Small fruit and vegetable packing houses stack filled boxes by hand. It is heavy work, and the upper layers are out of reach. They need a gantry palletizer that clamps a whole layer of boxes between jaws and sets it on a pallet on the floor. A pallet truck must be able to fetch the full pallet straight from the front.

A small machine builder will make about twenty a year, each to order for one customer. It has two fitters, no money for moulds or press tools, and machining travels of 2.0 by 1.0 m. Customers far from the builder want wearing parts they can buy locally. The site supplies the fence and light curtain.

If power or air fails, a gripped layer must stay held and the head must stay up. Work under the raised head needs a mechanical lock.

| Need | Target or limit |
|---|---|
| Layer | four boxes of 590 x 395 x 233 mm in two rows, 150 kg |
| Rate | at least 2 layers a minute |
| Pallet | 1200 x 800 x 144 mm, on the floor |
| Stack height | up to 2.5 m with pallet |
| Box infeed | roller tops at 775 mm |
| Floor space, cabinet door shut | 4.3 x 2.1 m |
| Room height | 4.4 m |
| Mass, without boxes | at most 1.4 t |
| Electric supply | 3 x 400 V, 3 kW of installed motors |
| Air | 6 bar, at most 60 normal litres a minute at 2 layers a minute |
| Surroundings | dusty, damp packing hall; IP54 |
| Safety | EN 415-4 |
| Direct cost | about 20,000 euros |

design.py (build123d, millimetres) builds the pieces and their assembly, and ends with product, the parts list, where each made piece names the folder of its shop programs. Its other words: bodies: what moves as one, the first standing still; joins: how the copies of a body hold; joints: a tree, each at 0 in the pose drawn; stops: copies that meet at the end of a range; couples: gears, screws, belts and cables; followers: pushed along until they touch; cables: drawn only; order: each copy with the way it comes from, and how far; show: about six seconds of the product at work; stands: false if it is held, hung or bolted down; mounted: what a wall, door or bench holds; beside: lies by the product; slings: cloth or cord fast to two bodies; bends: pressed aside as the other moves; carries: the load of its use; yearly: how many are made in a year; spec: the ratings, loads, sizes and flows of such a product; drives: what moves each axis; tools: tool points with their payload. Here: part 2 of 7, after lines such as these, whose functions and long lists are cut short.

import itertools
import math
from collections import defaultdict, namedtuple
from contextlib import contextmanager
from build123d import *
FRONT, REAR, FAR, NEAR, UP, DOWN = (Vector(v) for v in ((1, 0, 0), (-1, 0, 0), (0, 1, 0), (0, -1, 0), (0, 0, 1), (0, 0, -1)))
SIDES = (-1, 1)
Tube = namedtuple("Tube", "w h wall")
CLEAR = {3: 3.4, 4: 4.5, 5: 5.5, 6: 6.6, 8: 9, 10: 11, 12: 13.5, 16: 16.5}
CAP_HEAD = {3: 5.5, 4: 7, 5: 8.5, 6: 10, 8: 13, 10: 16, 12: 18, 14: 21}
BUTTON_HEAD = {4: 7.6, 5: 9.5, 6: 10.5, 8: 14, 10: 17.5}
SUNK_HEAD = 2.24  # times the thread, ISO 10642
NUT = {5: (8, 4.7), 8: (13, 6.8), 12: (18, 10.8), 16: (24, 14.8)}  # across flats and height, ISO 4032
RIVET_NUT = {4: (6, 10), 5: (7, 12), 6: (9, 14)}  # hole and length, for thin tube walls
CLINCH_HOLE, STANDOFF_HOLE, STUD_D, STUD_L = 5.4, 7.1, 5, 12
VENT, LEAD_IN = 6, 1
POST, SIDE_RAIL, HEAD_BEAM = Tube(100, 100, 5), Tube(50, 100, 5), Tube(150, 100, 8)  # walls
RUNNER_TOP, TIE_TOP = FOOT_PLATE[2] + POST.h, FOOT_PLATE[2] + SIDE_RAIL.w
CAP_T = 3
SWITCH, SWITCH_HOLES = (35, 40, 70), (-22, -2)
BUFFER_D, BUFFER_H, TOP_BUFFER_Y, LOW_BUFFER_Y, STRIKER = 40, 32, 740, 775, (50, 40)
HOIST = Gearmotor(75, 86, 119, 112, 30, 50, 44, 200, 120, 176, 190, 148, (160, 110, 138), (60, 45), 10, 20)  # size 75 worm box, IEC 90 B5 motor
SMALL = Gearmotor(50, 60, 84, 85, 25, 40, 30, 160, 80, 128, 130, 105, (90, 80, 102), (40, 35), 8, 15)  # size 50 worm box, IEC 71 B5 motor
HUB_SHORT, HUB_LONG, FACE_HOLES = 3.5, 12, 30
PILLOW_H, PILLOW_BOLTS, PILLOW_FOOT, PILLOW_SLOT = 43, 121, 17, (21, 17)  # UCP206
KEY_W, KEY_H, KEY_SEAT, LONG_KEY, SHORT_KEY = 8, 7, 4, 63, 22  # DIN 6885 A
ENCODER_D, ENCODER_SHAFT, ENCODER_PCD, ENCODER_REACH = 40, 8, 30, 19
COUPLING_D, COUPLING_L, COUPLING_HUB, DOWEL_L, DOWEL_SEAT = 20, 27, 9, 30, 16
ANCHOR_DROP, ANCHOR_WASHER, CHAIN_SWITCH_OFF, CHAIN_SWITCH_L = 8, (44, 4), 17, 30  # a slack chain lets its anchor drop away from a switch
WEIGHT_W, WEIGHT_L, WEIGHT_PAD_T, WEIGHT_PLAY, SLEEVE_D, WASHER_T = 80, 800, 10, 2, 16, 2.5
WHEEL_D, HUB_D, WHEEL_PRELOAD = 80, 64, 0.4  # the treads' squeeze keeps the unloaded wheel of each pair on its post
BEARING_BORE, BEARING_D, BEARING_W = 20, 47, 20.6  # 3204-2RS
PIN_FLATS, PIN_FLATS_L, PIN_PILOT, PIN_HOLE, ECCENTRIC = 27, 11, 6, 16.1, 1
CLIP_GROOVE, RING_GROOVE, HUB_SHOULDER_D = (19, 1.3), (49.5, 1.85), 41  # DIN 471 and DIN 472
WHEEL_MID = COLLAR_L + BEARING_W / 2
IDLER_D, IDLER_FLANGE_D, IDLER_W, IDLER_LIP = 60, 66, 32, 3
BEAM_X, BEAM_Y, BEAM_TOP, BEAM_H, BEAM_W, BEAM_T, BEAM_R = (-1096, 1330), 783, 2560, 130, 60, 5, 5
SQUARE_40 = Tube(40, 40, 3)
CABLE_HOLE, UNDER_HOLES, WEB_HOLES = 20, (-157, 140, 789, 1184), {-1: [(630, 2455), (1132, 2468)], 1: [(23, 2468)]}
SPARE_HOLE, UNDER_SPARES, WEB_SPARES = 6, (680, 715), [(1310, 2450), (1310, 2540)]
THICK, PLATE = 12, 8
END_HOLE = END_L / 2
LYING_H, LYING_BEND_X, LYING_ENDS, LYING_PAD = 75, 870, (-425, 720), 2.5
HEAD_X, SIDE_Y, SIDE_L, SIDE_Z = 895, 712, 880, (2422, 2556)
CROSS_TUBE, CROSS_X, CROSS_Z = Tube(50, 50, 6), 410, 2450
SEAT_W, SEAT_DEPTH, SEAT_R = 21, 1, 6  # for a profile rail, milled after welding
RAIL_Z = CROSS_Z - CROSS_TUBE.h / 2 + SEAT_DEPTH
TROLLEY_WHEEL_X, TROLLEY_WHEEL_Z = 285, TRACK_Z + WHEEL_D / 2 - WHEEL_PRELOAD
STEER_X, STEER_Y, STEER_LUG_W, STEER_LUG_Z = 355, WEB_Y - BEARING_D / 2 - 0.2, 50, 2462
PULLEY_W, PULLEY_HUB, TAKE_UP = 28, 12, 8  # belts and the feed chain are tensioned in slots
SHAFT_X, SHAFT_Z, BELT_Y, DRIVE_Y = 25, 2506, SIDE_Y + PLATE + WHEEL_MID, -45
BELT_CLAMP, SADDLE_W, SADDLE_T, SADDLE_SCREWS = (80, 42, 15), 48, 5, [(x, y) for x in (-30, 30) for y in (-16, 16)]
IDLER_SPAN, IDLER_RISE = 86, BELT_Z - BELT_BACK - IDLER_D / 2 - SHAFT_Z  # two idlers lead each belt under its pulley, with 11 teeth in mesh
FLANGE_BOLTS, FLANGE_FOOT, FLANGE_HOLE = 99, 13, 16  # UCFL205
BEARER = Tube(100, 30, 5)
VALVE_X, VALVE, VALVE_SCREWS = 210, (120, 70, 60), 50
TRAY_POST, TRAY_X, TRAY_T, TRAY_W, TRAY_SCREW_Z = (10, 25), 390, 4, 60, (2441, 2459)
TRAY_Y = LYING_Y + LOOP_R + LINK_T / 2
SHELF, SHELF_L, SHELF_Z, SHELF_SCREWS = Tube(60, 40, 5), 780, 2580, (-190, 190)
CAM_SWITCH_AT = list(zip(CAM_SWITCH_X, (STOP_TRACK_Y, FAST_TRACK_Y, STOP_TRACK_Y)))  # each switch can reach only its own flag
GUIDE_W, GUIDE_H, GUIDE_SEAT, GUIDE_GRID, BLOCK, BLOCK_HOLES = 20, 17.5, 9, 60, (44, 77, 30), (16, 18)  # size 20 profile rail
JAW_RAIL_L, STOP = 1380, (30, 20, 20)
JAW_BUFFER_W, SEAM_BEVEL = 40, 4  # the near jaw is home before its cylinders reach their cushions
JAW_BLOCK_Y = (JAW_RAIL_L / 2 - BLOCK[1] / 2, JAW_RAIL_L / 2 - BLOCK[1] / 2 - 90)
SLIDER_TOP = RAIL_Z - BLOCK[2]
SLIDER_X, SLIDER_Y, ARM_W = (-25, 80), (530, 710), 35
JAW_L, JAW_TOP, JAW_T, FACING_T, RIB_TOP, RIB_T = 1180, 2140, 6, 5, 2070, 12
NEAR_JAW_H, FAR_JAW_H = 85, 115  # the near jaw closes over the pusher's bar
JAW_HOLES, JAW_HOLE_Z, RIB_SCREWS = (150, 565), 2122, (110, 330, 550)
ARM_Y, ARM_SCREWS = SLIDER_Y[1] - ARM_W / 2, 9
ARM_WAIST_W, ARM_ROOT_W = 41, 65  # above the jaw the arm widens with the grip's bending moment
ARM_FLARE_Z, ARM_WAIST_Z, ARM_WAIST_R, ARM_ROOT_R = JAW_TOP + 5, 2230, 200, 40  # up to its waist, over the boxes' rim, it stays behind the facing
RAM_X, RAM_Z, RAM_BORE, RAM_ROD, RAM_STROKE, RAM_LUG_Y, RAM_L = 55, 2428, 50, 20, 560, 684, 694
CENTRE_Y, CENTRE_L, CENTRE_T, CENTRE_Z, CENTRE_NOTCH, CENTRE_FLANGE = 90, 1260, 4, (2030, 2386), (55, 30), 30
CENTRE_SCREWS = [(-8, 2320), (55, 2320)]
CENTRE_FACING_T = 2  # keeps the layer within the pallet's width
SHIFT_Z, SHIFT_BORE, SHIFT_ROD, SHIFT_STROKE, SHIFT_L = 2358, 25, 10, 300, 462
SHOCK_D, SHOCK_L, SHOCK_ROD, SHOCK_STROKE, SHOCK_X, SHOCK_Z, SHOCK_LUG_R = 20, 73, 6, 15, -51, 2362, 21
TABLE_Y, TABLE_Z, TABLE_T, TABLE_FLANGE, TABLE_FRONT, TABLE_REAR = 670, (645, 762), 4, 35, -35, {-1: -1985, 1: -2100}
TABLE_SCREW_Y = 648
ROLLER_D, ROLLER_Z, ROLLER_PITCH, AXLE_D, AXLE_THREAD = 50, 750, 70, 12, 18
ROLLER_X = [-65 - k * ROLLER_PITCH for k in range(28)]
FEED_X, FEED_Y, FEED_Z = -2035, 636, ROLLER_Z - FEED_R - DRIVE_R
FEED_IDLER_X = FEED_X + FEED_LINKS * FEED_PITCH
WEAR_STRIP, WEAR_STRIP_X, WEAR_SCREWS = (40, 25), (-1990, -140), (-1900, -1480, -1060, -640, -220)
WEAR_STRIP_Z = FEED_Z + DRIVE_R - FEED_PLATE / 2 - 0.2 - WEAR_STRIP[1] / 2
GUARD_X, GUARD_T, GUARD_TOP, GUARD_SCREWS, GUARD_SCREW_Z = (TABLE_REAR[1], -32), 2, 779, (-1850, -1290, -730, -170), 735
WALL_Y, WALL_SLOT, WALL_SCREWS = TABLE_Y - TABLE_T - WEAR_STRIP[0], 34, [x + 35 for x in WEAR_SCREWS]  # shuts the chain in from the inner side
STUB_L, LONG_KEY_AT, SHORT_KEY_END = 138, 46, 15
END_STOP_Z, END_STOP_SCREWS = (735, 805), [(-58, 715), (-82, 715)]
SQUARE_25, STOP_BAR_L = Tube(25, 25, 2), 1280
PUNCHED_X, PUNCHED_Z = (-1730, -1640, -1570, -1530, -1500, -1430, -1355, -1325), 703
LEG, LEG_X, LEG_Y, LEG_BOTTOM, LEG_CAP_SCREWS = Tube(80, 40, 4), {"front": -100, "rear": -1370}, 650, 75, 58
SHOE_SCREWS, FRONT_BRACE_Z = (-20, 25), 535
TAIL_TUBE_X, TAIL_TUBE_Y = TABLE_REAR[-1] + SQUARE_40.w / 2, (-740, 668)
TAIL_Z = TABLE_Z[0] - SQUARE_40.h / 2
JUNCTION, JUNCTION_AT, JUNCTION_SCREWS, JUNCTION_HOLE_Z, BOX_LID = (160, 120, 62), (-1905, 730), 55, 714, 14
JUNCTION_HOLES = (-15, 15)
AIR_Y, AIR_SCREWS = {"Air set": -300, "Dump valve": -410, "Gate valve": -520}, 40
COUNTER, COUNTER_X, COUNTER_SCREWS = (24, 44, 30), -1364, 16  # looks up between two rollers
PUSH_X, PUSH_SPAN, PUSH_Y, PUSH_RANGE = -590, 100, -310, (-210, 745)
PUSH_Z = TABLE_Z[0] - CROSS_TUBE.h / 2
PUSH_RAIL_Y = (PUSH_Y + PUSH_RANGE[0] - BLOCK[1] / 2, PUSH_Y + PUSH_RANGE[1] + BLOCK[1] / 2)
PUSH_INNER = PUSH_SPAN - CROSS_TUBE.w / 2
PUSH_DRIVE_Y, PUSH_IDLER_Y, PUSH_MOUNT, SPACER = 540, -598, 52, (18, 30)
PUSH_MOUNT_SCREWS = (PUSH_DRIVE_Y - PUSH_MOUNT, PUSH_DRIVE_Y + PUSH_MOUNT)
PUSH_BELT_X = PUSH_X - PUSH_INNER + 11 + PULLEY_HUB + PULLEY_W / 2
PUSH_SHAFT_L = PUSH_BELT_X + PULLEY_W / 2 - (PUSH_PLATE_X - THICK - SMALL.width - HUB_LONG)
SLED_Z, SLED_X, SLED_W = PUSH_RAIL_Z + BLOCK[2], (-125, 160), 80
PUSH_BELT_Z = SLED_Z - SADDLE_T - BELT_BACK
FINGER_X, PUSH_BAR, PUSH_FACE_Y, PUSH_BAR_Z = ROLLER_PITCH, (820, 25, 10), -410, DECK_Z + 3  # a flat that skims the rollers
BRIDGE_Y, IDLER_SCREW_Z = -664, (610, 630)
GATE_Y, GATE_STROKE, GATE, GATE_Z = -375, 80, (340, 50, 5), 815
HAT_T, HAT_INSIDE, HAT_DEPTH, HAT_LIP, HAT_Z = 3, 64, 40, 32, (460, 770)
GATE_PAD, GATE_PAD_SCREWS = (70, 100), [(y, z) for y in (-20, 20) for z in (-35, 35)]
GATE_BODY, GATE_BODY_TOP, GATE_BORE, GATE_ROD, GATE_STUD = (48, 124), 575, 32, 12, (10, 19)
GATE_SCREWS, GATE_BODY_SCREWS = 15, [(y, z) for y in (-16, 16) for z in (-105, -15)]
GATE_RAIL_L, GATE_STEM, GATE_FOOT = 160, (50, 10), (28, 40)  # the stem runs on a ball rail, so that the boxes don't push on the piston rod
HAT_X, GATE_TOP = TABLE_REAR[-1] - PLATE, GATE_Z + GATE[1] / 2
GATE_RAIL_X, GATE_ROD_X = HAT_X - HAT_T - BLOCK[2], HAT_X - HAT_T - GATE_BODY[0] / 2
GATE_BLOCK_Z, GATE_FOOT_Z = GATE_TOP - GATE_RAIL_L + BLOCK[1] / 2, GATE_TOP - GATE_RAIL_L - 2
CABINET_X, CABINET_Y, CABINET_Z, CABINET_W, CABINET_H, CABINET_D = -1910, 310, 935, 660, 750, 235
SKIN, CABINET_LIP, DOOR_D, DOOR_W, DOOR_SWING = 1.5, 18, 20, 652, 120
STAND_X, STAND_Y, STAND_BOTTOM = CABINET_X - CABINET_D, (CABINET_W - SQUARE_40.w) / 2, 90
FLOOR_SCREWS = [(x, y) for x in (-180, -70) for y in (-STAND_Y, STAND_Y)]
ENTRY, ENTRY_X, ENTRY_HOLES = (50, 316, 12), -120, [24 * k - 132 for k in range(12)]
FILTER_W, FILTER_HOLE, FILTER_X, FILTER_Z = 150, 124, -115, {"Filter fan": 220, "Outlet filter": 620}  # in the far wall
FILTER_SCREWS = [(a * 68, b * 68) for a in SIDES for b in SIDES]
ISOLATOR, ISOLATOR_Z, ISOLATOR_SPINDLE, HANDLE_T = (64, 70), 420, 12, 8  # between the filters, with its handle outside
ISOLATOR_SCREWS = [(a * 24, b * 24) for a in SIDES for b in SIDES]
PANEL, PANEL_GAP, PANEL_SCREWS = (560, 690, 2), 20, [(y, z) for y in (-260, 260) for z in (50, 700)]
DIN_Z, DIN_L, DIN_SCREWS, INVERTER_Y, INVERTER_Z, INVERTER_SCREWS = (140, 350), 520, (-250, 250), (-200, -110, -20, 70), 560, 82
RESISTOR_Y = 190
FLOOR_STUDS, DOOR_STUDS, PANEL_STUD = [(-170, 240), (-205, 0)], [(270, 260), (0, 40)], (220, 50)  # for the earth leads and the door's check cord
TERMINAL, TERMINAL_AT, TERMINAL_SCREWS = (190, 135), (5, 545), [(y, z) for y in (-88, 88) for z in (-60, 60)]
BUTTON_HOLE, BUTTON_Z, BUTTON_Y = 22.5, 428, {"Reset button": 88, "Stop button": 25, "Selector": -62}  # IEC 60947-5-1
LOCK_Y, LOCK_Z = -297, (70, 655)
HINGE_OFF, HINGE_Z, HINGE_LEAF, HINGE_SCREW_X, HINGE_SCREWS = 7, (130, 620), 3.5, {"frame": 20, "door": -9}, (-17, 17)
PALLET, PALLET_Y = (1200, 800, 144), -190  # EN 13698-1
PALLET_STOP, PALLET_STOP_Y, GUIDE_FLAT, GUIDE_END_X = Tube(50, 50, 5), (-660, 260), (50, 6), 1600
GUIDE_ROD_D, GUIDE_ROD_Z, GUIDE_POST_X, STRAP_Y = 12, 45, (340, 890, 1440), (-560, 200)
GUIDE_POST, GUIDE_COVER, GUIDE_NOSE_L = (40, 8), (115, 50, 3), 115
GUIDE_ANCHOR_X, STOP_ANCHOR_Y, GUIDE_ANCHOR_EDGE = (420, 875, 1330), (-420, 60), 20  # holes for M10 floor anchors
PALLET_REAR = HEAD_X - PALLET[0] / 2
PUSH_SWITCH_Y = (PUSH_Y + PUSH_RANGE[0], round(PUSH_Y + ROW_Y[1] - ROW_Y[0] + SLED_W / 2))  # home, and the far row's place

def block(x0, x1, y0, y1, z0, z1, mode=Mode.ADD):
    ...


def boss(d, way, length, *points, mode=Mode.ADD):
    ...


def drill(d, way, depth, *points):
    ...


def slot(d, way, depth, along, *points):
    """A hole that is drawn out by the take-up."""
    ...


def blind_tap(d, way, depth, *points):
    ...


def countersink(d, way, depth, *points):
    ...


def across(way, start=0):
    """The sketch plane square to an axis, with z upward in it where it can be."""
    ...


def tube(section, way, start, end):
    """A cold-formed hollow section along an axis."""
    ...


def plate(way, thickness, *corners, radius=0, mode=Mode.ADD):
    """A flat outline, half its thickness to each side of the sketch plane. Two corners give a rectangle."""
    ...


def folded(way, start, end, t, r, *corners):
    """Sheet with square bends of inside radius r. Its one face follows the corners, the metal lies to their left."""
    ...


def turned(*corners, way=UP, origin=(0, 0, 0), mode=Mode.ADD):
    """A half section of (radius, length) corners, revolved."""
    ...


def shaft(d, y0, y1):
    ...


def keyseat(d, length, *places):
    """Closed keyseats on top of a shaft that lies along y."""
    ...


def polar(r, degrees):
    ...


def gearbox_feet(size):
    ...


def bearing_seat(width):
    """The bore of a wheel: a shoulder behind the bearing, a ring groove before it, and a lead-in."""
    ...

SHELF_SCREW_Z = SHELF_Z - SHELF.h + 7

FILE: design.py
def side_plate(side):
    """The origin is in the middle, level with the cross tubes. The near plate has ears for the slim cylinders."""
    half, low, high, face = SIDE_L / 2, SIDE_Z[0] - CROSS_Z, SIDE_Z[1] - CROSS_Z, -PLATE / 2
    ear_x, ear_z = CROSS_X + RAM_X, SHIFT_Z - CROSS_Z
    ear = [(half - 70, low), (half - 40, ear_z - 16), (ear_x + 20, ear_z - 16), (ear_x + 20, ear_z + 20), (half, ear_z + 30)] if side < 0 else [(half, low)]
    with BuildPart() as part:
        plate(FAR, PLATE, *[(-x, z) for x, z in ear[::-1]], *ear, (half, high), (-half, high), radius=4)
        for s in SIDES:
            plate(FAR, PLATE, (s * (TROLLEY_WHEEL_X - 45), 52), (s * (half - 25), 84), radius=6, mode=Mode.SUBTRACT)
        drill(32, FAR, PLATE, (SHAFT_X, face, SHAFT_Z - CROSS_Z))
        block(SHAFT_X - 16, SHAFT_X + 16, face, -face, SHAFT_Z - CROSS_Z, high, Mode.SUBTRACT)  # the shaft drops in from above
        drill(PIN_HOLE, FAR, PLATE, *[(s * TROLLEY_WHEEL_X, face, TROLLEY_WHEEL_Z - CROSS_Z) for s in SIDES])
        drill(PIN_HOLE, FAR, PLATE, *[(SHAFT_X + s * (IDLER_SPAN + ECCENTRIC), face, SHAFT_Z + IDLER_RISE - CROSS_Z) for s in SIDES])
        drill(CLEAR[12], FAR, PLATE, *[(SHAFT_X + s * FLANGE_BOLTS / 2, face, SHAFT_Z - CROSS_Z) for s in SIDES])
        if side < 0:
            countersink(6, FAR, PLATE, *[(s * ear_x, face, ear_z) for s in SIDES])
        else:
            drill(5, FAR, PLATE, *[(x, face, SHELF_SCREW_Z - CROSS_Z) for x in SHELF_SCREWS])
    return part.part


def make_near_side_plate():
    return side_plate(-1)


def make_far_side_plate():
    return side_plate(1)


def rail_holes(length):
    """The places of a profile rail's holes, from its middle."""
    count = int((length - 20) // GUIDE_GRID) + 1
    return [(k - (count - 1) / 2) * GUIDE_GRID for k in range(count)]


def stop_places(length):
    return [s * (length + STOP[1]) / 2 for s in SIDES]


def rail_seat(length, y, way):
    """Sunk into the face of a cross tube that looks along way. The rail is pushed against its rear flank."""
    with BuildSketch(Plane.XY.offset(way.Z * CROSS_TUBE.h / 2)) as seat:
        with Locations(((SEAT_W - GUIDE_W) / 2, y)):
            RectangleRounded(SEAT_W, length + 2 * SEAT_R, SEAT_R)
    extrude(seat.sketch, SEAT_DEPTH, dir=-way, mode=Mode.SUBTRACT)


def make_cross_tube():
    with BuildPart() as part:
        tube(CROSS_TUBE, FAR, -SIDE_Y, SIDE_Y)
        rail_seat(JAW_RAIL_L, 0, DOWN)
        drill(5, UP, CROSS_TUBE.wall, *[(0, y, -CROSS_TUBE.h / 2) for y in rail_holes(JAW_RAIL_L) + stop_places(JAW_RAIL_L)])
        drill(5, FRONT, CROSS_TUBE.w, *[(-CROSS_TUBE.w / 2, TRAY_Y - TRAY_W / 2, z - CROSS_Z) for z in TRAY_SCREW_Z])
    return part.part


def make_shock_lug():
    """Hangs from the inner face of a cross tube, clear of the jaw's slider. The origin is on the tube's axis."""
    face, z, r = -CROSS_TUBE.w / 2, SHOCK_Z - CROSS_Z, SHOCK_LUG_R
    with BuildPart() as part:
        plate(FAR, THICK, (face, 20), (SHOCK_X, 20), (SHOCK_X - r, -30), (SHOCK_X - r, z - r), (SHOCK_X + r, z - r), (SHOCK_X + r, -30), (face, -20))
        drill(SHOCK_D, FAR, THICK, (SHOCK_X, -THICK / 2, z))
    return part.part


def make_drive_bearer():
    half, (w, h, wall) = CROSS_X - CROSS_TUBE.w / 2, BEARER
    with BuildPart() as part:
        block(-half, half, -w / 2, w / 2, -h, 0)
        block(-half, half, wall - w / 2, w / 2 - wall, -h, -wall, Mode.SUBTRACT)
        drill(CLEAR[8], DOWN, wall, *[(SHAFT_X + x, y, 0) for x, y in gearbox_feet(SMALL)])
        drill(5, DOWN, wall, *[(VALVE_X + s * VALVE_SCREWS, 0, 0) for s in SIDES])
    return part.part


def make_steering_lug():
    with BuildPart() as part:
        plate(UP, PLATE, (-STEER_LUG_W / 2, SIDE_Y + PLATE - STEER_Y), (STEER_LUG_W / 2, 17), radius=3)
        drill(PIN_HOLE, UP, PLATE, (0, 0, -PLATE / 2))
    return part.part


def make_tray_post():
    t, wide = TRAY_POST
    with BuildPart() as part:
        block(-t / 2, t / 2, -wide / 2, wide / 2, 0, BEAM_TOP - TRAY_T - RAIL_Z)
        drill(CLEAR[5], FRONT, t, *[(-t / 2, 0, z - RAIL_Z) for z in TRAY_SCREW_Z])
    return part.part


def make_chain_tray():
    """The origin is on its floor, against the upright."""
    with BuildPart() as part:
        folded(FRONT, -TRAY_X, TRAY_X, TRAY_T, TRAY_T, (0, LYING_H + 4), (0, 0), (-TRAY_W, 0))
        drill(4, FAR, TRAY_T, *[(LYING_ENDS[1] + END_HOLE - HEAD_X, 0, LYING_H / 2 + s * END_HOLE) for s in SIDES])
    return part.part


def make_switch_shelf():
    w, h, wall = SHELF
    with BuildPart() as part:
        block(-SHELF_L / 2, SHELF_L / 2, 0, w, -h, 0)
        block(-SHELF_L / 2, SHELF_L / 2, wall, w, -h, -wall, Mode.SUBTRACT)
        drill(CLEAR[5], FAR, wall, *[(x, 0, SHELF_SCREW_Z - SHELF_Z) for x in SHELF_SCREWS])
        drill(13, DOWN, wall, *[(x, y - SIDE_Y + wall, 0) for x, y in CAM_SWITCH_AT])
        drill(4, DOWN, wall, *[(x + s * 20, y - SIDE_Y + wall, 0) for x, y in CAM_SWITCH_AT for s in SIDES])
    return part.part


TRAVERSE_SHAFT_Y, PULLEY_KEY = BELT_Y + PULLEY_W / 2, (PULLEY_W + PULLEY_HUB) / 2


def make_traverse_shaft():
    with BuildPart() as part:
        shaft(SMALL.bore, -TRAVERSE_SHAFT_Y, TRAVERSE_SHAFT_Y)
        keyseat(SMALL.bore, LONG_KEY, DRIVE_Y)
        keyseat(SMALL.bore, SHORT_KEY, *[s * (TRAVERSE_SHAFT_Y - PULLEY_KEY) for s in SIDES])
    return part.part


# ---------------------------------------------------------------- jaws

def block_screws(y):
    return [(sx * BLOCK_HOLES[0], y + sy * BLOCK_HOLES[1]) for sx in SIDES for sy in SIDES]


def make_rail_stop():
    with BuildPart() as part:
        block(-STOP[0] / 2, STOP[0] / 2, -STOP[1] / 2, STOP[1] / 2, 0, STOP[2])
        drill(CLEAR[5], UP, STOP[2], (0, 0, 0))
    return part.part


def make_jaw_buffer():
    """Polyurethane, 90 Shore A. It fills the room between the rail's end and the near side plate, and its bevel clears the cross tube's seam. The origin is on its screw."""
    with BuildPart() as part:
        block(-JAW_BUFFER_W / 2, JAW_BUFFER_W / 2, -STOP[1] / 2, SIDE_Y - stop_places(JAW_RAIL_L)[1], 0, STOP[2])
        chamfer(part.edges().filter_by(Axis.X).group_by(Axis.Y)[-1].sort_by(Axis.Z)[0], SEAM_BEVEL)
        drill(CLEAR[5], UP, STOP[2], (0, 0, 0))
    return part.part


def make_jaw_slider():
    """The origin is over the arm."""
    with BuildPart() as part:
        plate(UP, PLATE, (SLIDER_X[0], SLIDER_Y[0] - ARM_Y), (SLIDER_X[1], SLIDER_Y[1] - ARM_Y), radius=4)
        drill(CLEAR[5], UP, PLATE, *[(x, y - ARM_Y, -PLATE / 2) for mid in JAW_BLOCK_Y for x, y in block_screws(mid)])
    return part.part


def make_jaw_arm():
    high, reach, half = SLIDER_TOP - PLATE - RIB_TOP, SLIDER_Y[0] - ARM_Y, ARM_W / 2
    root, waist = (half - ARM_ROOT_W, high - 46), (half - ARM_WAIST_W, ARM_WAIST_Z - RIB_TOP)
    with BuildPart() as part:
        plate(FRONT, THICK, (-half, 0), (half, 0), (half, high), (reach, high), (reach, high - 36), root, waist, (-half, ARM_FLARE_Z - RIB_TOP))
        for corner, radius in ((root, ARM_ROOT_R), (waist, ARM_WAIST_R)):
            fillet(part.edges().filter_by(Axis.X).sort_by_distance((0, *corner))[0], radius)
        blind_tap(6, UP, 17, *[(0, s * ARM_SCREWS, 0) for s in SIDES])
    return part.part


def make_ram_lug():
    with BuildPart() as part:
        plate(FAR, THICK, (-22, SLIDER_TOP - RAM_Z), (22, 18), radius=2)
        drill(CLEAR[16], FAR, THICK, (0, -THICK / 2, 0))
        block(-CLEAR[16] / 2, CLEAR[16] / 2, -THICK / 2, THICK / 2, 0, 18, Mode.SUBTRACT)
    return part.part


def jaw_plate(high):
    """The origin is on its top edge."""
    with BuildPart() as part:
        plate(FAR, JAW_T, (-JAW_L / 2, -high), (JAW_L / 2, 0), radius=3)
        drill(SPARE_HOLE, FAR, JAW_T, *[(s * x, -JAW_T / 2, JAW_HOLE_Z - JAW_TOP) for s in SIDES for x in JAW_HOLES])
        countersink(5, FAR, JAW_T, *[(s * x, -JAW_T / 2, RIB_TOP - RIB_T / 2 - JAW_TOP) for s in SIDES for x in RIB_SCREWS])  # under the facing
    return part.part


def make_near_jaw_plate():
    return jaw_plate(NEAR_JAW_H)


def make_jaw_plate():
    return jaw_plate(FAR_JAW_H)


def make_jaw_rib():
    with BuildPart() as part:
        block(-JAW_L / 2, JAW_L / 2, -ARM_W / 2, ARM_W / 2, -RIB_T, 0)
        drill(CLEAR[6], DOWN, RIB_T, *[(sx * CROSS_X, sy * ARM_SCREWS, 0) for sx in SIDES for sy in SIDES])
        blind_tap(5, FAR, 13, *[(s * x, -ARM_W / 2, -RIB_T / 2) for s in SIDES for x in RIB_SCREWS])
    return part.part


def jaw_facing(high, t=FACING_T):
    with BuildPart() as part:
        plate(FAR, t, (-JAW_L / 2, -high), (JAW_L / 2, 0), radius=3)
    return part.part


def make_near_jaw_facing():
    return jaw_facing(NEAR_JAW_H)


def make_jaw_facing():
    return jaw_facing(FAR_JAW_H)


def make_centre_facing():
    """Lies opposite the jaws' facings, and ends above the centre plate's notches."""
    return jaw_facing(JAW_TOP - CENTRE_Z[0] - CENTRE_NOTCH[1], CENTRE_FACING_T)


def make_centre_slider():
    with BuildPart() as part:
        plate(UP, PLATE, (SLIDER_X[0], -32), (SLIDER_X[1], 32), radius=4)
        drill(CLEAR[5], UP, PLATE, *[(x, y, -PLATE / 2) for x, y in block_screws(0)])
    return part.part


def make_centre_hanger():
    """It backs the centre plate where the shock absorber meets it."""
    top = SLIDER_TOP - PLATE
    with BuildPart() as part:
        plate(FAR, PLATE, (SHOCK_X - SHOCK_D, CENTRE_SCREWS[0][1] - 16 - top), (SLIDER_X[1] - 4, 0), radius=2)
        drill(8, FAR, PLATE, *[(x, -PLATE / 2, z - top) for x, z in CENTRE_SCREWS])
        drill(CLEAR[6], FAR, PLATE, (RAM_X, -PLATE / 2, SHIFT_Z - top))
    return part.part


def make_centre_plate():
    """The notches clear the table's end stop. The origin is at the foot of its far face."""
    half, high = CENTRE_L / 2, CENTRE_Z[1] - CENTRE_Z[0]
    with BuildPart() as part:
        folded(UP, 0, high, CENTRE_T, CENTRE_T, (half, -CENTRE_FLANGE), (half, 0), (-half, 0), (-half, -CENTRE_FLANGE))
        for s in SIDES:
            block(s * (half - CENTRE_NOTCH[0]), s * half, -CENTRE_FLANGE, 0, 0, CENTRE_NOTCH[1], Mode.SUBTRACT)
        drill(CLEAR[8], NEAR, CENTRE_T, *[(s * (CROSS_X + x), 0, z - CENTRE_Z[0]) for s in SIDES for x, z in CENTRE_SCREWS])
        drill(CLEAR[6], NEAR, CENTRE_T, *[(s * (CROSS_X + RAM_X), 0, SHIFT_Z - CENTRE_Z[0]) for s in SIDES])
    return part.part


# ---------------------------------------------------------------- table

FACE_SCREWS = [(a * FACE_HOLES, b * FACE_HOLES) for a in SIDES for b in SIDES]
JUNCTION_SCREW_Z = JUNCTION_AT[1] - 12


def table_side(side):
    """The origin is on the lower edge of its outer face."""
    low, high, inward = TABLE_Z[0], TABLE_Z[1] - TABLE_Z[0], FAR * -side
    bolts = [TAIL_TUBE_X, *[PUSH_X + s * PUSH_SPAN for s in SIDES], *[x + s * LEG_CAP_SCREWS for x in LEG_X.values() for s in SIDES]]
    with BuildPart() as part:
        folded(FRONT, TABLE_REAR[side], TABLE_FRONT, TABLE_T, TABLE_T, *[(0, high), (0, 0), (-side * TABLE_FLANGE, 0)][::-side])
        countersink(6, inward, TABLE_T, *[(x, 0, ROLLER_Z - low) for x in ROLLER_X])
        drill(CLEAR[8], UP, TABLE_T, *[(x, side * (TABLE_SCREW_Y - TABLE_Y), 0) for x in bolts])
        drill(RIVET_NUT[6][0], inward, TABLE_T, *[(x, 0, z - low) for x, z in END_STOP_SCREWS])
        if side < 0:
            drill(13, inward, TABLE_T, *[(x, 0, PUNCHED_Z - low) for x in PUNCHED_X])
            drill(SPARE_HOLE, inward, TABLE_T, *[(x + ROLLER_PITCH / 2, 0, ROLLER_Z - low) for x in ROLLER_X[1:]])
            drill(CABLE_HOLE, inward, TABLE_T, *[(JUNCTION_AT[0] + x, 0, JUNCTION_HOLE_Z - low) for x in JUNCTION_HOLES])
            drill(CLEAR[4], inward, TABLE_T, *[(JUNCTION_AT[0] + s * JUNCTION_SCREWS, 0, JUNCTION_SCREW_Z - low) for s in SIDES])
            for s in SIDES:
                block(PUSH_X + s * FINGER_X - THICK / 2 - 3, PUSH_X + s * FINGER_X + THICK / 2 + 3, 0, TABLE_T, high - 22, high, Mode.SUBTRACT)
        else:
            drill(SMALL.hub + 4, inward, TABLE_T, (FEED_X, 0, FEED_Z - low))
            drill(CLEAR[8], inward, TABLE_T, *[(FEED_X + x, 0, FEED_Z + z - low) for x, z in FACE_SCREWS])
            slot(CLEAR[8], inward, TABLE_T, FRONT, (FEED_IDLER_X, 0, FEED_Z - low))
            drill(CLEAR[6], inward, TABLE_T, *[(x, 0, WEAR_STRIP_Z - low) for x in WEAR_SCREWS])
            drill(4, inward, TABLE_T, *[(x, 0, GUARD_SCREW_Z - low) for x in GUARD_SCREWS])
    return part.part


def make_near_table_side():
    return table_side(-1)


def make_far_table_side():
    return table_side(1)


def make_end_stop():
    """The origin is at the front end of the table's sides, level with their lower edge."""
    t, low, ear_low, ear_high = TABLE_T, TABLE_Z[0], END_STOP_SCREWS[0][1] - 14, TABLE_Z[1]
    ear, half = END_STOP_SCREWS[1][0] - 10 - TABLE_FRONT, TABLE_Y + t
    with BuildPart() as part:
        folded(UP, ear_low - low, ear_high - low, t, t, (ear, -half), (2 * t, -half), (2 * t, half), (ear, half))
        block(t, 2 * t, 14 - half, half - 14, ear_high - low, END_STOP_Z[1] - low)
        block(t, 2 * t, 40 - half, half - 40, ear_low - low, END_STOP_Z[0] - low, Mode.SUBTRACT)
        for s in SIDES:
            drill(CLEAR[6], FAR * s, t, *[(x - TABLE_FRONT, s * TABLE_Y, z - low) for x, z in END_STOP_SCREWS])
    return part.part


def make_stop_bar():  # stiffens the end stop, and gives the rows their place
    with BuildPart() as part:
        tube(SQUARE_25, FAR, -STOP_BAR_L / 2, STOP_BAR_L / 2)
    return part.part


LEG_TOP = TABLE_Z[0] - PLATE


def leg(bottom):
    with BuildPart() as part:
        tube(LEG, UP, 0, LEG_TOP - bottom)
        drill(VENT, FRONT, LEG.wall, (-LEG.w / 2, 0, 30))
    return part.part


def make_front_leg():
    return leg(LEG_BOTTOM)


def make_rear_leg():
    return leg(LEG_BOTTOM + THICK)


def make_leg_cap():
    with BuildPart() as part:
        plate(UP, PLATE, (-LEG_CAP_SCREWS - 12, -LEG.h / 2), (LEG_CAP_SCREWS + 12, LEG.h / 2), radius=4)
        drill(CLEAR[8], UP, PLATE, *[(s * LEG_CAP_SCREWS, TABLE_SCREW_Y - LEG_Y, -PLATE / 2) for s in SIDES])
    return part.part


def foot_nut(section):
    with BuildPart() as part:
        plate(UP, THICK, (-section.w / 2, -section.h / 2), (section.w / 2, section.h / 2), radius=2 * section.wall)
        drill(16, UP, THICK, (0, 0, -THICK / 2))
    return part.part


def make_leg_sole():
    return foot_nut(LEG)


def make_stand_sole():
    return foot_nut(SQUARE_40)

def make_leg_shoe():
    with BuildPart() as part:
        plate(UP, PLATE, (LEG_X["front"] - LEG.w / 2 - 6, -28), (SHOE_SCREWS[1] + 17, 28), radius=5)
        drill(CLEAR[8], UP, PLATE, *[(x, 0, -PLATE / 2) for x in SHOE_SCREWS])
    return part.part


UPRIGHT = Tube(LEG.h, LEG.w, LEG.wall)
BRACE_Z = LEG_TOP - UPRIGHT.h / 2 - 4


def make_leg_brace():
    with BuildPart() as part:
        tube(UPRIGHT, FAR, LEG.h / 2 - LEG_Y, LEG_Y - LEG.h / 2)
        drill(4, FRONT, LEG.wall, *[(-UPRIGHT.w / 2, y + s * AIR_SCREWS, 0) for y in AIR_Y.values() for s in SIDES])
        drill(4, DOWN, LEG.wall, *[(COUNTER_X - LEG_X["rear"], GATE_Y + s * COUNTER_SCREWS, UPRIGHT.h / 2) for s in SIDES])
    return part.part


def make_front_brace():
    with BuildPart() as part:
        tube(UPRIGHT, FAR, LEG.h / 2 - LEG_Y, LEG_Y - LEG.h / 2)
        drill(VENT, UP, UPRIGHT.wall, (0, 0, -UPRIGHT.h / 2))
    return part.part


def make_tail_tube():
    half = SQUARE_40.w / 2
    with BuildPart() as part:
        tube(SQUARE_40, FAR, *TAIL_TUBE_Y)
        drill(CLEAR[8], UP, SQUARE_40.h, *[(0, s * TABLE_SCREW_Y, -half) for s in SIDES])
    return part.part


def make_wear_strip():
    deep, high = WEAR_STRIP
    with BuildPart() as part:
        block(*WEAR_STRIP_X, -deep, 0, -high / 2, high / 2)
        blind_tap(6, NEAR, 20, *[(x, 0, 0) for x in WEAR_SCREWS])
        blind_tap(6, FAR, 20, *[(x, -deep, 0) for x in WALL_SCREWS])
    return part.part


def make_chain_guard():
    """Cut back for the roller drive, whose flange closes the notch, and for the end stop's ear. The origin is on top, over the outer face of the table's side."""
    t, low, edge = GUARD_T, GUARD_SCREW_Z - 10 - GUARD_TOP, TABLE_Z[1] + 1 - GUARD_TOP
    motor, r = Vector(FEED_X - SMALL.centres, SMALL.width / 2), SMALL.flange / 2 + 2
    notch = [(motor.X + x, motor.Y + y) for x, y in (polar(r / math.cos(math.radians(15)), a) for a in (-75, -45, -15))]
    with BuildPart() as part:
        folded(FRONT, *GUARD_X, t, t, (t, low), (t, 0), (WALL_Y - 3 * t - TABLE_Y, 0))
        for start, end in ((GUARD_X[0], FEED_X + SMALL.half + 3), (END_STOP_SCREWS[1][0] - 13, GUARD_X[1])):
            block(start, end, 0, t, low, edge, Mode.SUBTRACT)
        plate(UP, -2 * low, (GUARD_X[0], t), (GUARD_X[0], notch[0][1]), *notch[:2], (notch[2][0], -2 * t), (notch[2][0], t), mode=Mode.SUBTRACT)
        drill(CLEAR[4], FAR, t, *[(x, 0, GUARD_SCREW_Z - GUARD_TOP) for x in GUARD_SCREWS])
    return part.part


def make_guard_wall():
    """The rollers' necks drop into its slots, and its flap shuts the front end. The origin is on the wear strip's face, level with the rollers."""
    t, low, high = GUARD_T, TABLE_Z[0] + TABLE_T + 1 - ROLLER_Z, GUARD_TOP - GUARD_T - ROLLER_Z
    with BuildPart() as part:
        folded(UP, low, high, t, t, (GUARD_X[0], -t), (GUARD_X[1], -t), (GUARD_X[1], WEAR_STRIP[0] - t))
        with BuildSketch(across(FAR)) as slots:
            with Locations(*[(x, high / 2) for x in ROLLER_X]):
                SlotCenterToCenter(high, WALL_SLOT, rotation=90)
        extrude(slots.sketch, t, dir=NEAR, mode=Mode.SUBTRACT)
        drill(CLEAR[6], NEAR, t, *[(x, 0, WEAR_STRIP_Z - ROLLER_Z) for x in WALL_SCREWS])
    return part.part


def make_guard_end():
    """Shuts the rear end, up to the motor's flange. The origin is in the inner corner of the table's side."""
    deep, high, cut = WEAR_STRIP[0], TABLE_Z[1] + 6 - TABLE_Z[0] - TABLE_T, TABLE_T + 1
    with BuildPart() as part:
        plate(FRONT, TABLE_T, (-deep, 0), (-cut, 0), (0, cut), (0, high), (-deep, high))
    return part.part


def stub(length):
    with BuildPart() as part:
        shaft(SMALL.bore, 0, length)
        keyseat(SMALL.bore, LONG_KEY, LONG_KEY_AT)
        keyseat(SMALL.bore, SHORT_KEY, length - SHORT_KEY_END)
    return part.part


def make_stub_shaft():
    return stub(STUB_L)


def make_pusher_shaft():
    return stub(PUSH_SHAFT_L)


# ---------------------------------------------------------------- pusher and gate

PUSH_RAIL_L, PUSH_RAIL_MID = PUSH_RAIL_Y[1] - PUSH_RAIL_Y[0], sum(PUSH_RAIL_Y) / 2
PUSH_SWITCH_Z = PUSH_Z + 12


def pusher_bearer(driven):
    half = CROSS_TUBE.w / 2
    with BuildPart() as part:
        tube(CROSS_TUBE, FAR, -TABLE_Y, TABLE_Y)
        rail_seat(PUSH_RAIL_L, PUSH_RAIL_MID, UP)
        drill(CLEAR[8], UP, CROSS_TUBE.h, *[(0, s * TABLE_SCREW_Y, -half) for s in SIDES])
        drill(5, DOWN, CROSS_TUBE.wall, *[(0, PUSH_RAIL_MID + y, half) for y in rail_holes(PUSH_RAIL_L) + stop_places(PUSH_RAIL_L)])
        if driven:
            drill(CLEAR[8], FRONT, CROSS_TUBE.w, *[(-half, y, 0) for y in PUSH_MOUNT_SCREWS])
            drill(SMALL.bore + 3, FRONT, CROSS_TUBE.w, (-half, PUSH_DRIVE_Y, 0))
        else:
            drill(5, REAR, CROSS_TUBE.wall, *[(half, y, PUSH_SWITCH_Z + dz - PUSH_Z) for y in PUSH_SWITCH_Y for dz in SWITCH_HOLES])
    return part.part


def make_rear_bearer():
    return pusher_bearer(True)


def make_front_bearer():
    return pusher_bearer(False)


IDLER_ARM_X, IDLER_Z = PUSH_BELT_X + WHEEL_MID + THICK / 2, PUSH_BELT_Z - IDLER_D / 2


def make_bridge():
    with BuildPart() as part:
        plate(FAR, PLATE, (-PUSH_INNER, -20), (PUSH_INNER, 20))
        drill(CLEAR[6], FAR, PLATE, *[(IDLER_ARM_X - PUSH_X, -PLATE / 2, z - PUSH_Z) for z in IDLER_SCREW_Z])
    return part.part


def make_idler_arm():
    """The origin is on the idler's axis."""
    end, low, neck = BRIDGE_Y + PLATE / 2 - PUSH_IDLER_Y, PUSH_Z - 20 - IDLER_Z, PUSH_Z + 20 - IDLER_Z
    with BuildPart() as part:
        plate(FRONT, THICK, (end, low), (22, low), (22, 22), (-22, 22), (-34, neck), (end, neck), radius=2)
        slot(CLEAR[16], FRONT, THICK, FAR, (-THICK / 2, 0, 0))
        blind_tap(6, FAR, 17, *[(0, end, z - IDLER_Z) for z in IDLER_SCREW_Z])
    return part.part


def make_motor_plate():
    with BuildPart() as part:
        plate(FRONT, THICK, (-PUSH_MOUNT - 12, -48), (PUSH_MOUNT + 12, 48), radius=6)
        drill(SMALL.hub + 4, FRONT, THICK, (-THICK / 2, 0, 0))
        countersink(8, REAR, THICK, *[(THICK / 2, y, z) for y, z in FACE_SCREWS])
        drill(8, FRONT, THICK, *[(-THICK / 2, s * PUSH_MOUNT, 0) for s in SIDES])
    return part.part


def make_pusher_sled():
    with BuildPart() as part:
        plate(UP, PLATE, (SLED_X[0], -SLED_W / 2), (SLED_X[1], SLED_W / 2), radius=6)
        drill(CLEAR[5], UP, PLATE, *[(s * PUSH_SPAN + x, y, -PLATE / 2) for s in SIDES for x, y in block_screws(0)])
        drill(CLEAR[5], UP, PLATE, *[(PUSH_BELT_X - PUSH_X + x, y, -PLATE / 2) for y, x in SADDLE_SCREWS])
    return part.part


def make_belt_saddle():  # backs a belt against its toothed clamp
    with BuildPart() as part:
        plate(UP, SADDLE_T, (-BELT_CLAMP[0] / 2, -SADDLE_W / 2), (BELT_CLAMP[0] / 2, SADDLE_W / 2), radius=3)
        drill(CLEAR[5], UP, SADDLE_T, *[(x, y, -SADDLE_T / 2) for x, y in SADDLE_SCREWS])
    return part.part


def make_pusher_finger():
    """Reaches from the sled up between two rollers and back to the bar."""
    bar, wide, under = PUSH_FACE_Y - PUSH_Y, PUSH_BAR[1], PUSH_BAR_Z - SLED_Z - PLATE
    with BuildPart() as part:
        plate(FRONT, THICK, (-36, 0), (36, 0), (36, 20), (bar, under - 12), (bar, under), (bar - wide, under), (bar - wide, under - 36))
        blind_tap(6, DOWN, 14, (0, bar - wide / 2, under))
    return part.part


def make_pusher_bar():
    """Screwed to the fingers once the rollers are in."""
    length, wide, t = PUSH_BAR
    with BuildPart() as part:
        block(-length / 2, length / 2, -wide / 2, wide / 2, 0, t)
        countersink(6, DOWN, t, *[(s * FINGER_X, 0, t) for s in SIDES])
    return part.part


def make_gate_pad():
    wide, high = GATE_PAD
    with BuildPart() as part:
        plate(FRONT, PLATE, (-wide / 2, -high / 2), (wide / 2, high / 2), radius=4)
        drill(6, FRONT, PLATE, *[(-PLATE / 2, y, z) for y, z in GATE_PAD_SCREWS])
    return part.part


def make_gate_bracket():
    """The origin is on its back, level with the tail tube."""
    inner, t = HAT_INSIDE / 2, HAT_T
    lip, tip = t - HAT_DEPTH, inner + t + HAT_LIP
    with BuildPart() as part:
        folded(UP, HAT_Z[0] - TAIL_Z, HAT_Z[1] - TAIL_Z, t, t, (lip, -tip), (lip, -inner - t), (0, -inner - t), (0, inner + t), (lip, inner + t), (lip, tip))
        drill(CLEAR[6], REAR, t, *[(0, y, z) for y, z in GATE_PAD_SCREWS])
        drill(CLEAR[5], REAR, t, *[(0, y, z - TAIL_Z) for y, z in block_screws(GATE_BLOCK_Z)], *[(0, y, GATE_BODY_TOP + z - TAIL_Z) for y, z in GATE_BODY_SCREWS])
        with BuildSketch(Plane.YZ.offset(lip)):
            with Locations((0, sum(HAT_Z) / 2 - TAIL_Z)), GridLocations(2 * tip - 24, 58, 2, 5):
                SlotOverall(40, 9, rotation=90)
        extrude(amount=-t, mode=Mode.SUBTRACT)
    return part.part


def make_gate():
    length, high, t = GATE
    with BuildPart() as part:
        plate(FRONT, t, (-length / 2, -high / 2), (length / 2, high / 2), radius=4)
        drill(CLEAR[6], FRONT, t, *[(-t / 2, s * GATE_SCREWS, 0) for s in SIDES])
    return part.part


def make_gate_stem():
    """The origin is at the top of the face that carries the rail."""
    wide, t = GATE_STEM
    with BuildPart() as part:
        block(-t, 0, -wide / 2, wide / 2, GATE_FOOT_Z - GATE_TOP, 0)
        drill(5, REAR, t, *[(0, 0, z - GATE_RAIL_L / 2) for z in rail_holes(GATE_RAIL_L)])
        drill(6, REAR, t, *[(0, s * GATE_SCREWS, GATE_Z - GATE_TOP) for s in SIDES])
    return part.part


def make_gate_foot():
    """The origin is on the piston rod's axis."""
    (length, wide), back = GATE_FOOT, GATE_RAIL_X - GATE_STEM[1] - GATE_ROD_X
    with BuildPart() as part:
        plate(UP, THICK, (back, -wide / 2), (back + length, wide / 2), radius=3)
        drill(GATE_STUD[0], UP, THICK, (0, 0, -THICK / 2))
    return part.part


# ---------------------------------------------------------------- cabinet: its pieces have their origin at the foot of its back

def make_stand_leg():
    with BuildPart() as part:
        tube(SQUARE_40, UP, 0, CABINET_Z - STAND_BOTTOM - THICK)
    return part.part


def make_stand_arm():
    with BuildPart() as part:
        tube(UPRIGHT, FRONT, SQUARE_40.w / 2 - CABINET_D, -UPRIGHT.w)
        drill(RIVET_NUT[6][0], DOWN, UPRIGHT.wall, *[(x, 0, UPRIGHT.h / 2) for x, y in FLOOR_SCREWS if y > 0])
    return part.part


def make_stand_bar():
    with BuildPart() as part:
        tube(UPRIGHT, FAR, CAP_T - CABINET_W / 2, CABINET_W / 2 - CAP_T)
        drill(VENT, UP, UPRIGHT.wall, (0, 0, -UPRIGHT.h / 2))
    return part.part


def make_stand_cap():
    with BuildPart() as part:
        plate(FAR, CAP_T, (-UPRIGHT.w / 2, -UPRIGHT.h / 2), (UPRIGHT.w / 2, UPRIGHT.h / 2), radius=2 * UPRIGHT.wall)
    return part.part


def make_stand_stay():
    with BuildPart() as part:
        tube(SQUARE_40, FRONT, 0, TABLE_REAR[-1] - STAND_X - SQUARE_40.w / 2)
        drill(VENT, UP, SQUARE_40.wall, (60, 0, -SQUARE_40.h / 2))
    return part.part


PANEL_HOLES = [(y, z) for y in DIN_SCREWS for z in DIN_Z] + [(y, INVERTER_Z + s * INVERTER_SCREWS) for y in (*INVERTER_Y, RESISTOR_Y) for s in SIDES]
HINGE_HOLES = [z + dz for z in HINGE_Z for dz in HINGE_SCREWS]


def make_cabinet_wrap():
    half, front = CABINET_W / 2, -CABINET_D
    with BuildPart() as part:
        folded(UP, SKIN, CABINET_H - SKIN, SKIN, SKIN, (front, CABINET_LIP - half), (front, -half), (0, -half), (0, half), (front, half), (front, half - CABINET_LIP))
        drill(STANDOFF_HOLE, REAR, SKIN, *[(0, y, z) for y, z in PANEL_SCREWS])
        drill(CLINCH_HOLE, NEAR, SKIN, *[(front + HINGE_SCREW_X["frame"], half, z) for z in HINGE_HOLES])
        for z in FILTER_Z.values():
            block(FILTER_X - FILTER_HOLE / 2, FILTER_X + FILTER_HOLE / 2, half - SKIN, half, z - FILTER_HOLE / 2, z + FILTER_HOLE / 2, Mode.SUBTRACT)
            drill(CLEAR[4], NEAR, SKIN, *[(FILTER_X + dx, half, z + dz) for dx, dz in FILTER_SCREWS])
        drill(ISOLATOR_SPINDLE + 4, NEAR, SKIN, (FILTER_X, half, ISOLATOR_Z))
        drill(CLEAR[4], NEAR, SKIN, *[(FILTER_X + dx, half, ISOLATOR_Z + dz) for dx, dz in ISOLATOR_SCREWS])
    return part.part


def cabinet_end(inward):
    """Roof or floor, with a lip that stands between the lips of the walls."""
    front, span, face = -CABINET_D, CABINET_W / 2 - CABINET_LIP - 0.1, -inward * SKIN / 2
    plate(UP, SKIN, (front, -CABINET_W / 2), (0, CABINET_W / 2), radius=2 * SKIN)
    block(front, front + 3 * SKIN, -span - SKIN, span + SKIN, -SKIN, SKIN, Mode.SUBTRACT)
    folded(FAR, -span, span, SKIN, SKIN, *[(front, face + inward * CABINET_LIP), (front, face), (front + CABINET_LIP, face)][::inward])


def make_cabinet_roof():
    with BuildPart() as part:
        cabinet_end(-1)
    return part.part


def make_cabinet_floor():
    with BuildPart() as part:
        cabinet_end(1)
        plate(UP, SKIN, (ENTRY_X - 12, ENTRY_HOLES[0] - 12), (ENTRY_X + 12, ENTRY_HOLES[-1] + 12), radius=4, mode=Mode.SUBTRACT)
        drill(CLEAR[6], UP, SKIN, *[(x, y, -SKIN / 2) for x, y in FLOOR_SCREWS])
        drill(STUD_D, UP, SKIN, *[(x, y, -SKIN / 2) for x, y in FLOOR_STUDS])
        drill(CLEAR[4], UP, SKIN, *[(ENTRY_X, s * (ENTRY[1] / 2 - 5), -SKIN / 2) for s in SIDES])
    return part.part


def make_cabinet_door():
    """The origin is in the middle of its lower edge, on the outer face."""
    half, corner = DOOR_W / 2, 2 * SKIN + 1
    with BuildPart() as part:
        folded(UP, corner, CABINET_H - corner, SKIN, SKIN, (DOOR_D, half), (0, half), (0, -half), (DOOR_D, -half))
        folded(FAR, corner - half, half - corner, SKIN, SKIN, (DOOR_D, CABINET_H), (0, CABINET_H), (0, 0), (DOOR_D, 0))
        y, z = TERMINAL_AT
        block(0, SKIN, y - TERMINAL[0] / 2 + 14, y + TERMINAL[0] / 2 - 14, z - TERMINAL[1] / 2 + 8, z + TERMINAL[1] / 2 - 8, Mode.SUBTRACT)
        drill(CLEAR[4], FRONT, SKIN, *[(0, y + dy, z + dz) for dy, dz in TERMINAL_SCREWS])
        drill(BUTTON_HOLE, FRONT, SKIN, *[(0, y, BUTTON_Z) for y in BUTTON_Y.values()])
        drill(BUTTON_HOLE, FRONT, SKIN, *[(0, LOCK_Y, z) for z in LOCK_Z])
        drill(STUD_D, FRONT, SKIN, *[(0, y, z) for y, z in DOOR_STUDS])
        drill(CLINCH_HOLE, NEAR, SKIN, *[(DOOR_D + HINGE_SCREW_X["door"], half, z) for z in HINGE_HOLES])
    return part.part


def make_gear_panel():
    wide, high, t = PANEL
    with BuildPart() as part:
        plate(FRONT, t, (-wide / 2, (CABINET_H - high) / 2), (wide / 2, (CABINET_H + high) / 2), radius=4)
        drill(CLEAR[5], FRONT, t, *[(-t / 2, y, z) for y, z in PANEL_SCREWS])
        drill(CLINCH_HOLE, FRONT, t, *[(-t / 2, y, z) for y, z in PANEL_HOLES])
        drill(STUD_D, FRONT, t, (-t / 2, *PANEL_STUD))
    return part.part


# ---------------------------------------------------------------- pallet guides

GUIDE_ROD_Y = PALLET_Y - PALLET[1] / 2 - GUIDE_ROD_D / 2 - 2
GUIDE_TOP, STRAP_T = GUIDE_ROD_Z + GUIDE_ROD_D / 2, 4


def make_pallet_stop():
    w, h, wall = PALLET_STOP
    with BuildPart() as part:
        block(-w, 0, *PALLET_STOP_Y, 0, h)
        block(-w, -wall, *PALLET_STOP_Y, wall, h, Mode.SUBTRACT)
        drill(CLEAR[10], UP, wall, *[(GUIDE_ANCHOR_EDGE - w, y, 0) for y in STOP_ANCHOR_Y])
    return part.part


def make_guide_flat():
    with BuildPart() as part:
        block(0, GUIDE_END_X - PALLET_REAR, 0, GUIDE_FLAT[0], 0, GUIDE_FLAT[1])
        drill(CLEAR[10], UP, GUIDE_FLAT[1], *[(x - PALLET_REAR, GUIDE_ANCHOR_EDGE, 0) for x in GUIDE_ANCHOR_X])
    return part.part


def make_guide_post():
    wide, t = GUIDE_POST
    with BuildPart() as part:
        block(-wide / 2, wide / 2, -t, 0, GUIDE_FLAT[1], GUIDE_TOP)
    return part.part


def make_guide_cover():
    length, wide, t = GUIDE_COVER
    with BuildPart() as part:
        plate(UP, t, (-length, -wide), (0, 0), radius=3)
    return part.part


def make_guide_nose():
    with BuildPart() as part:
        tube(SQUARE_40, FRONT, -GUIDE_NOSE_L, 0)
    return part.part


def make_guide_rod():
    with BuildPart() as part:
        boss(GUIDE_ROD_D, FRONT, GUIDE_END_X - PALLET_REAR, (0, 0, 0))
    return part.part


def make_guide_strap():
    with BuildPart() as part:
        folded(FAR, -15, 15, STRAP_T, STRAP_T, (0, TIE_TOP - 6), (0, 0), (PALLET_REAR - PALLET_STOP.w - SIDE_RAIL.h / 2, 0))
        drill(CLEAR[5], FRONT, STRAP_T, (0, 0, TIE_TOP - SIDE_RAIL.w / 2))
    return part.part


# ---------------------------------------------------------------- bought: fasteners

def hex_socket(d, top, depth):
    with BuildSketch(Plane.XY.offset(top)) as socket:
        RegularPolygon(0.4 * d, 6, major_radius=False)
    extrude(socket.sketch, -depth, mode=Mode.SUBTRACT)


def make_screw(kind, d, length):
    r = d / 2
    tip = [(0, -length), (r - 0.5, -length), (r, 0.5 - length)]
    with BuildPart() as part:
        if kind == "Cap":
            turned(*tip, (r, 0), (CAP_HEAD[d] / 2, 0), (CAP_HEAD[d] / 2, 0.9 * d), (CAP_HEAD[d] / 2 - 0.1 * d, d), (0, d))
            hex_socket(d, d, 0.55 * d)
        elif kind == "Button":
            turned(*tip, (r, 0), (BUTTON_HEAD[d] / 2, 0), (BUTTON_HEAD[d] / 2, 0.1 * d), (0.4 * BUTTON_HEAD[d], 0.35 * d), (0.22 * BUTTON_HEAD[d], 0.55 * d), (0, 0.55 * d))
            hex_socket(0.75 * d, 0.55 * d, 0.35 * d)
        elif kind == "Sunk":
            turned(*tip, (r, (1 - SUNK_HEAD) * r), (SUNK_HEAD * r, 0), (0, 0))
            hex_socket(0.75 * d, 0, 0.44 * d)
        else:
            turned(*tip, (r, 0), (0, 0))
            hex_socket(0.6 * d, 0, 0.6 * d)
    return part.part


def make_nut(d, sizes=NUT):
    flats, height = sizes[d]
    with BuildPart() as part:
        with BuildSketch():
            RegularPolygon(flats / 2, 6, major_radius=False)
            Circle(d / 2, mode=Mode.SUBTRACT)
        extrude(amount=height)
    return part.part


def make_dowel():
    r = ENCODER_SHAFT / 2
    with BuildPart() as part:
        turned((0, 0), (r - 0.8, 0), (r, 0.8), (r, DOWEL_L - 0.8), (r - 0.8, DOWEL_L), (0, DOWEL_L))
    return part.part


def make_key(length):
    with BuildPart() as part:
        with BuildSketch():
            SlotOverall(length, KEY_W, rotation=90)
        extrude(amount=KEY_H)
    return part.part


def circlip(inside, outside, t):
    with BuildPart() as part:
        with BuildSketch():
            Circle(outside / 2)
            Circle(inside / 2, mode=Mode.SUBTRACT)
            Rectangle(outside, 3, align=(Align.MIN, Align.CENTER), mode=Mode.SUBTRACT)
        extrude(amount=t)
    return part.part


def make_pin_circlip():
    return circlip(CLIP_GROOVE[0], 23.6, 1.2)


def make_hub_circlip():
    return circlip(42.5, RING_GROOVE[0], 1.75)


def make_standoff():
    with BuildPart() as part:
        turned((2.5, 0), (STANDOFF_HOLE / 2, 0), (STANDOFF_HOLE / 2, PANEL_GAP), (2.5, PANEL_GAP))
    return part.part


def make_clinch_nut():
    with BuildPart() as part:
        turned((2, -0.9), (CLINCH_HOLE / 2, -0.9), (CLINCH_HOLE / 2, 0), (3.95, 0), (3.95, 2), (2, 2))
    return part.part


def make_rivet_nut(d):  # flush head; drawn before its shank is upset behind the wall
    hole, length = RIVET_NUT[d]
    with BuildPart() as part:
        turned((d / 2 + 0.2, 0), (hole / 2, 0), (hole / 2, -length), (d / 2, -length), (d / 2, -4), (d / 2 + 0.2, -4))
    return part.part


def make_clinch_stud():
    with BuildPart() as part:
        turned((0, 0), (STUD_D / 2, 0), (STUD_D / 2, STUD_L - 0.6), (STUD_D / 2 - 0.6, STUD_L), (0, STUD_L))
    return part.part


def make_spacer():
    with BuildPart() as part:
        turned((4.2, 0), (SPACER[0] / 2, 0), (SPACER[0] / 2, SPACER[1]), (4.2, SPACER[1]))
    return part.part


def make_washer(d):
    bore = (d + 1) / 2
    with BuildPart() as part:
        turned((bore, 0), (d, 0), (d, WASHER_T), (bore, WASHER_T))
    return part.part


def make_anchor_washer():
    (d, t), bore = ANCHOR_WASHER, CLEAR[12] / 2
    with BuildPart() as part:
        turned((bore, 0), (d / 2, 0), (d / 2, t), (bore, t))
    return part.part


def make_pad_sleeve():
    with BuildPart() as part:
        turned((6.1, 0), (SLEEVE_D / 2, 0), (SLEEVE_D / 2, WEIGHT_PAD_T), (6.1, WEIGHT_PAD_T))
    return part.part


def make_buffer():
    r = BUFFER_D / 2
    with BuildPart() as part:
        turned((0, -10), (4, -10), (4, 0), (r, 0), (r, 8), (r - 5, BUFFER_H), (0, BUFFER_H))
    return part.part


FOOT_H = 125


def make_levelling_foot():
    with BuildPart() as part:
        turned((0, 0), (50, 0), (50, 5), (18, 16), (13, 28), (8, 28), (8, FOOT_H), (0, FOOT_H))
        drill(CLEAR[10], UP, 16, *[(0, s * 36, 0) for s in SIDES])  # for floor anchors
    return part.part


# ---------------------------------------------------------------- bought: bearings and guides

RUN = 0.03  # radial play of a running fit


def race(r, mid):
    """The ridge by which an inner ring runs in its outer ring."""
    return [(r, mid - 5), (r + 3, mid - 2), (r + 3, mid + 2), (r, mid + 5)]


def make_wheel_hub(width):
    with BuildPart() as part:
        Cylinder(HUB_D / 2, width)
        bearing_seat(width)
    return part.part


def make_wheel_tread(width):
    with BuildPart() as part:
        Cylinder(WHEEL_D / 2, width)
        fillet(part.edges().filter_by(GeomType.CIRCLE), 1)
        Hole(HUB_D / 2)
    return part.part


def make_bearing_inner():
    r = 14.3
    with BuildPart() as part:
        turned((BEARING_BORE / 2, 0), (r, 0), *race(r, BEARING_W / 2), (r, BEARING_W), (BEARING_BORE / 2, BEARING_W))
    return part.part


def make_bearing_outer():
    r, rim = 14.3 + RUN, BEARING_D / 2
    with BuildPart() as part:
        turned((r, 0.6), (20, 0.6), (20, 0), (rim, 0), (rim, BEARING_W), (20, BEARING_W), (20, BEARING_W - 0.6), (r, BEARING_W - 0.6), *race(r, BEARING_W / 2)[::-1])
    return part.part


PILLOW_RING, FLANGE_RING = (21, 16, 28), (17, 15, 26)  # radius, and reach to each side of the balls


def insert_ring(bore, ring):
    r, short, long = ring
    with BuildPart() as part:
        turned((bore / 2, -short), (r, -short), *race(r, 0), (r, long), (bore / 2, long), way=FAR)
        drill(6, FRONT, r, (0, long - 6, 0))
    return part.part


def make_pillow_ring():
    return insert_ring(HOIST.bore, PILLOW_RING)


def make_flange_ring():
    return insert_ring(SMALL.bore, FLANGE_RING)


def ring_seat(ring):
    r = ring[0] + RUN
    turned((0, -30), (r, -30), *race(r, 0), (r, 30), (0, 30), way=FAR, mode=Mode.SUBTRACT)


def make_pillow_block():
    with BuildPart() as part:
        plate(FAR, 28, (-46, -PILLOW_H), (46, -PILLOW_H), (40, 0), (-40, 0))
        boss(82, FAR, 30, (0, -15, 0))
        block(-82.5, 82.5, -24, 24, -PILLOW_H, PILLOW_FOOT - PILLOW_H)
        boss(7, UP, 50, (0, 0, 0))  # grease nipple
        with BuildSketch(Plane.XY.offset(-PILLOW_H)), GridLocations(PILLOW_BOLTS, 0, 2, 1):
            SlotOverall(*PILLOW_SLOT)
        extrude(amount=PILLOW_FOOT, mode=Mode.SUBTRACT)
        ring_seat(PILLOW_RING)
    return part.part


FLANGE_BACK = 16


def make_flange_unit():
    with BuildPart() as part:
        with BuildSketch(across(FAR, -FLANGE_BACK)) as foot:
            Polygon((-88, 0), (0, -35), (88, 0), (0, 35), align=None)
            fillet(foot.vertices(), 13)
        extrude(amount=FLANGE_FOOT, dir=FAR)
        boss(66, FAR, 28, (0, -FLANGE_BACK, 0))
        drill(FLANGE_HOLE, FAR, FLANGE_FOOT, *[(s * FLANGE_BOLTS / 2, -FLANGE_BACK, 0) for s in SIDES])
        ring_seat(FLANGE_RING)
    return part.part


def rail_section(play):
    w, h = GUIDE_W / 2 + play, GUIDE_H + play
    right = [(w, 0), (w, 6), (w - 2, 8), (w - 2, 11), (w, 13), (w, h)]
    return [*right, *[(-u, v) for u, v in right[::-1]]]


def profile_rail(length):
    with BuildPart() as part:
        plate(FAR, length, *rail_section(0))
        drill(6, UP, GUIDE_H, *[(0, y, 0) for y in rail_holes(length)])
        drill(9.5, UP, GUIDE_H, *[(0, y, GUIDE_SEAT) for y in rail_holes(length)])
    return part.part


def make_jaw_rail():
    return profile_rail(JAW_RAIL_L)
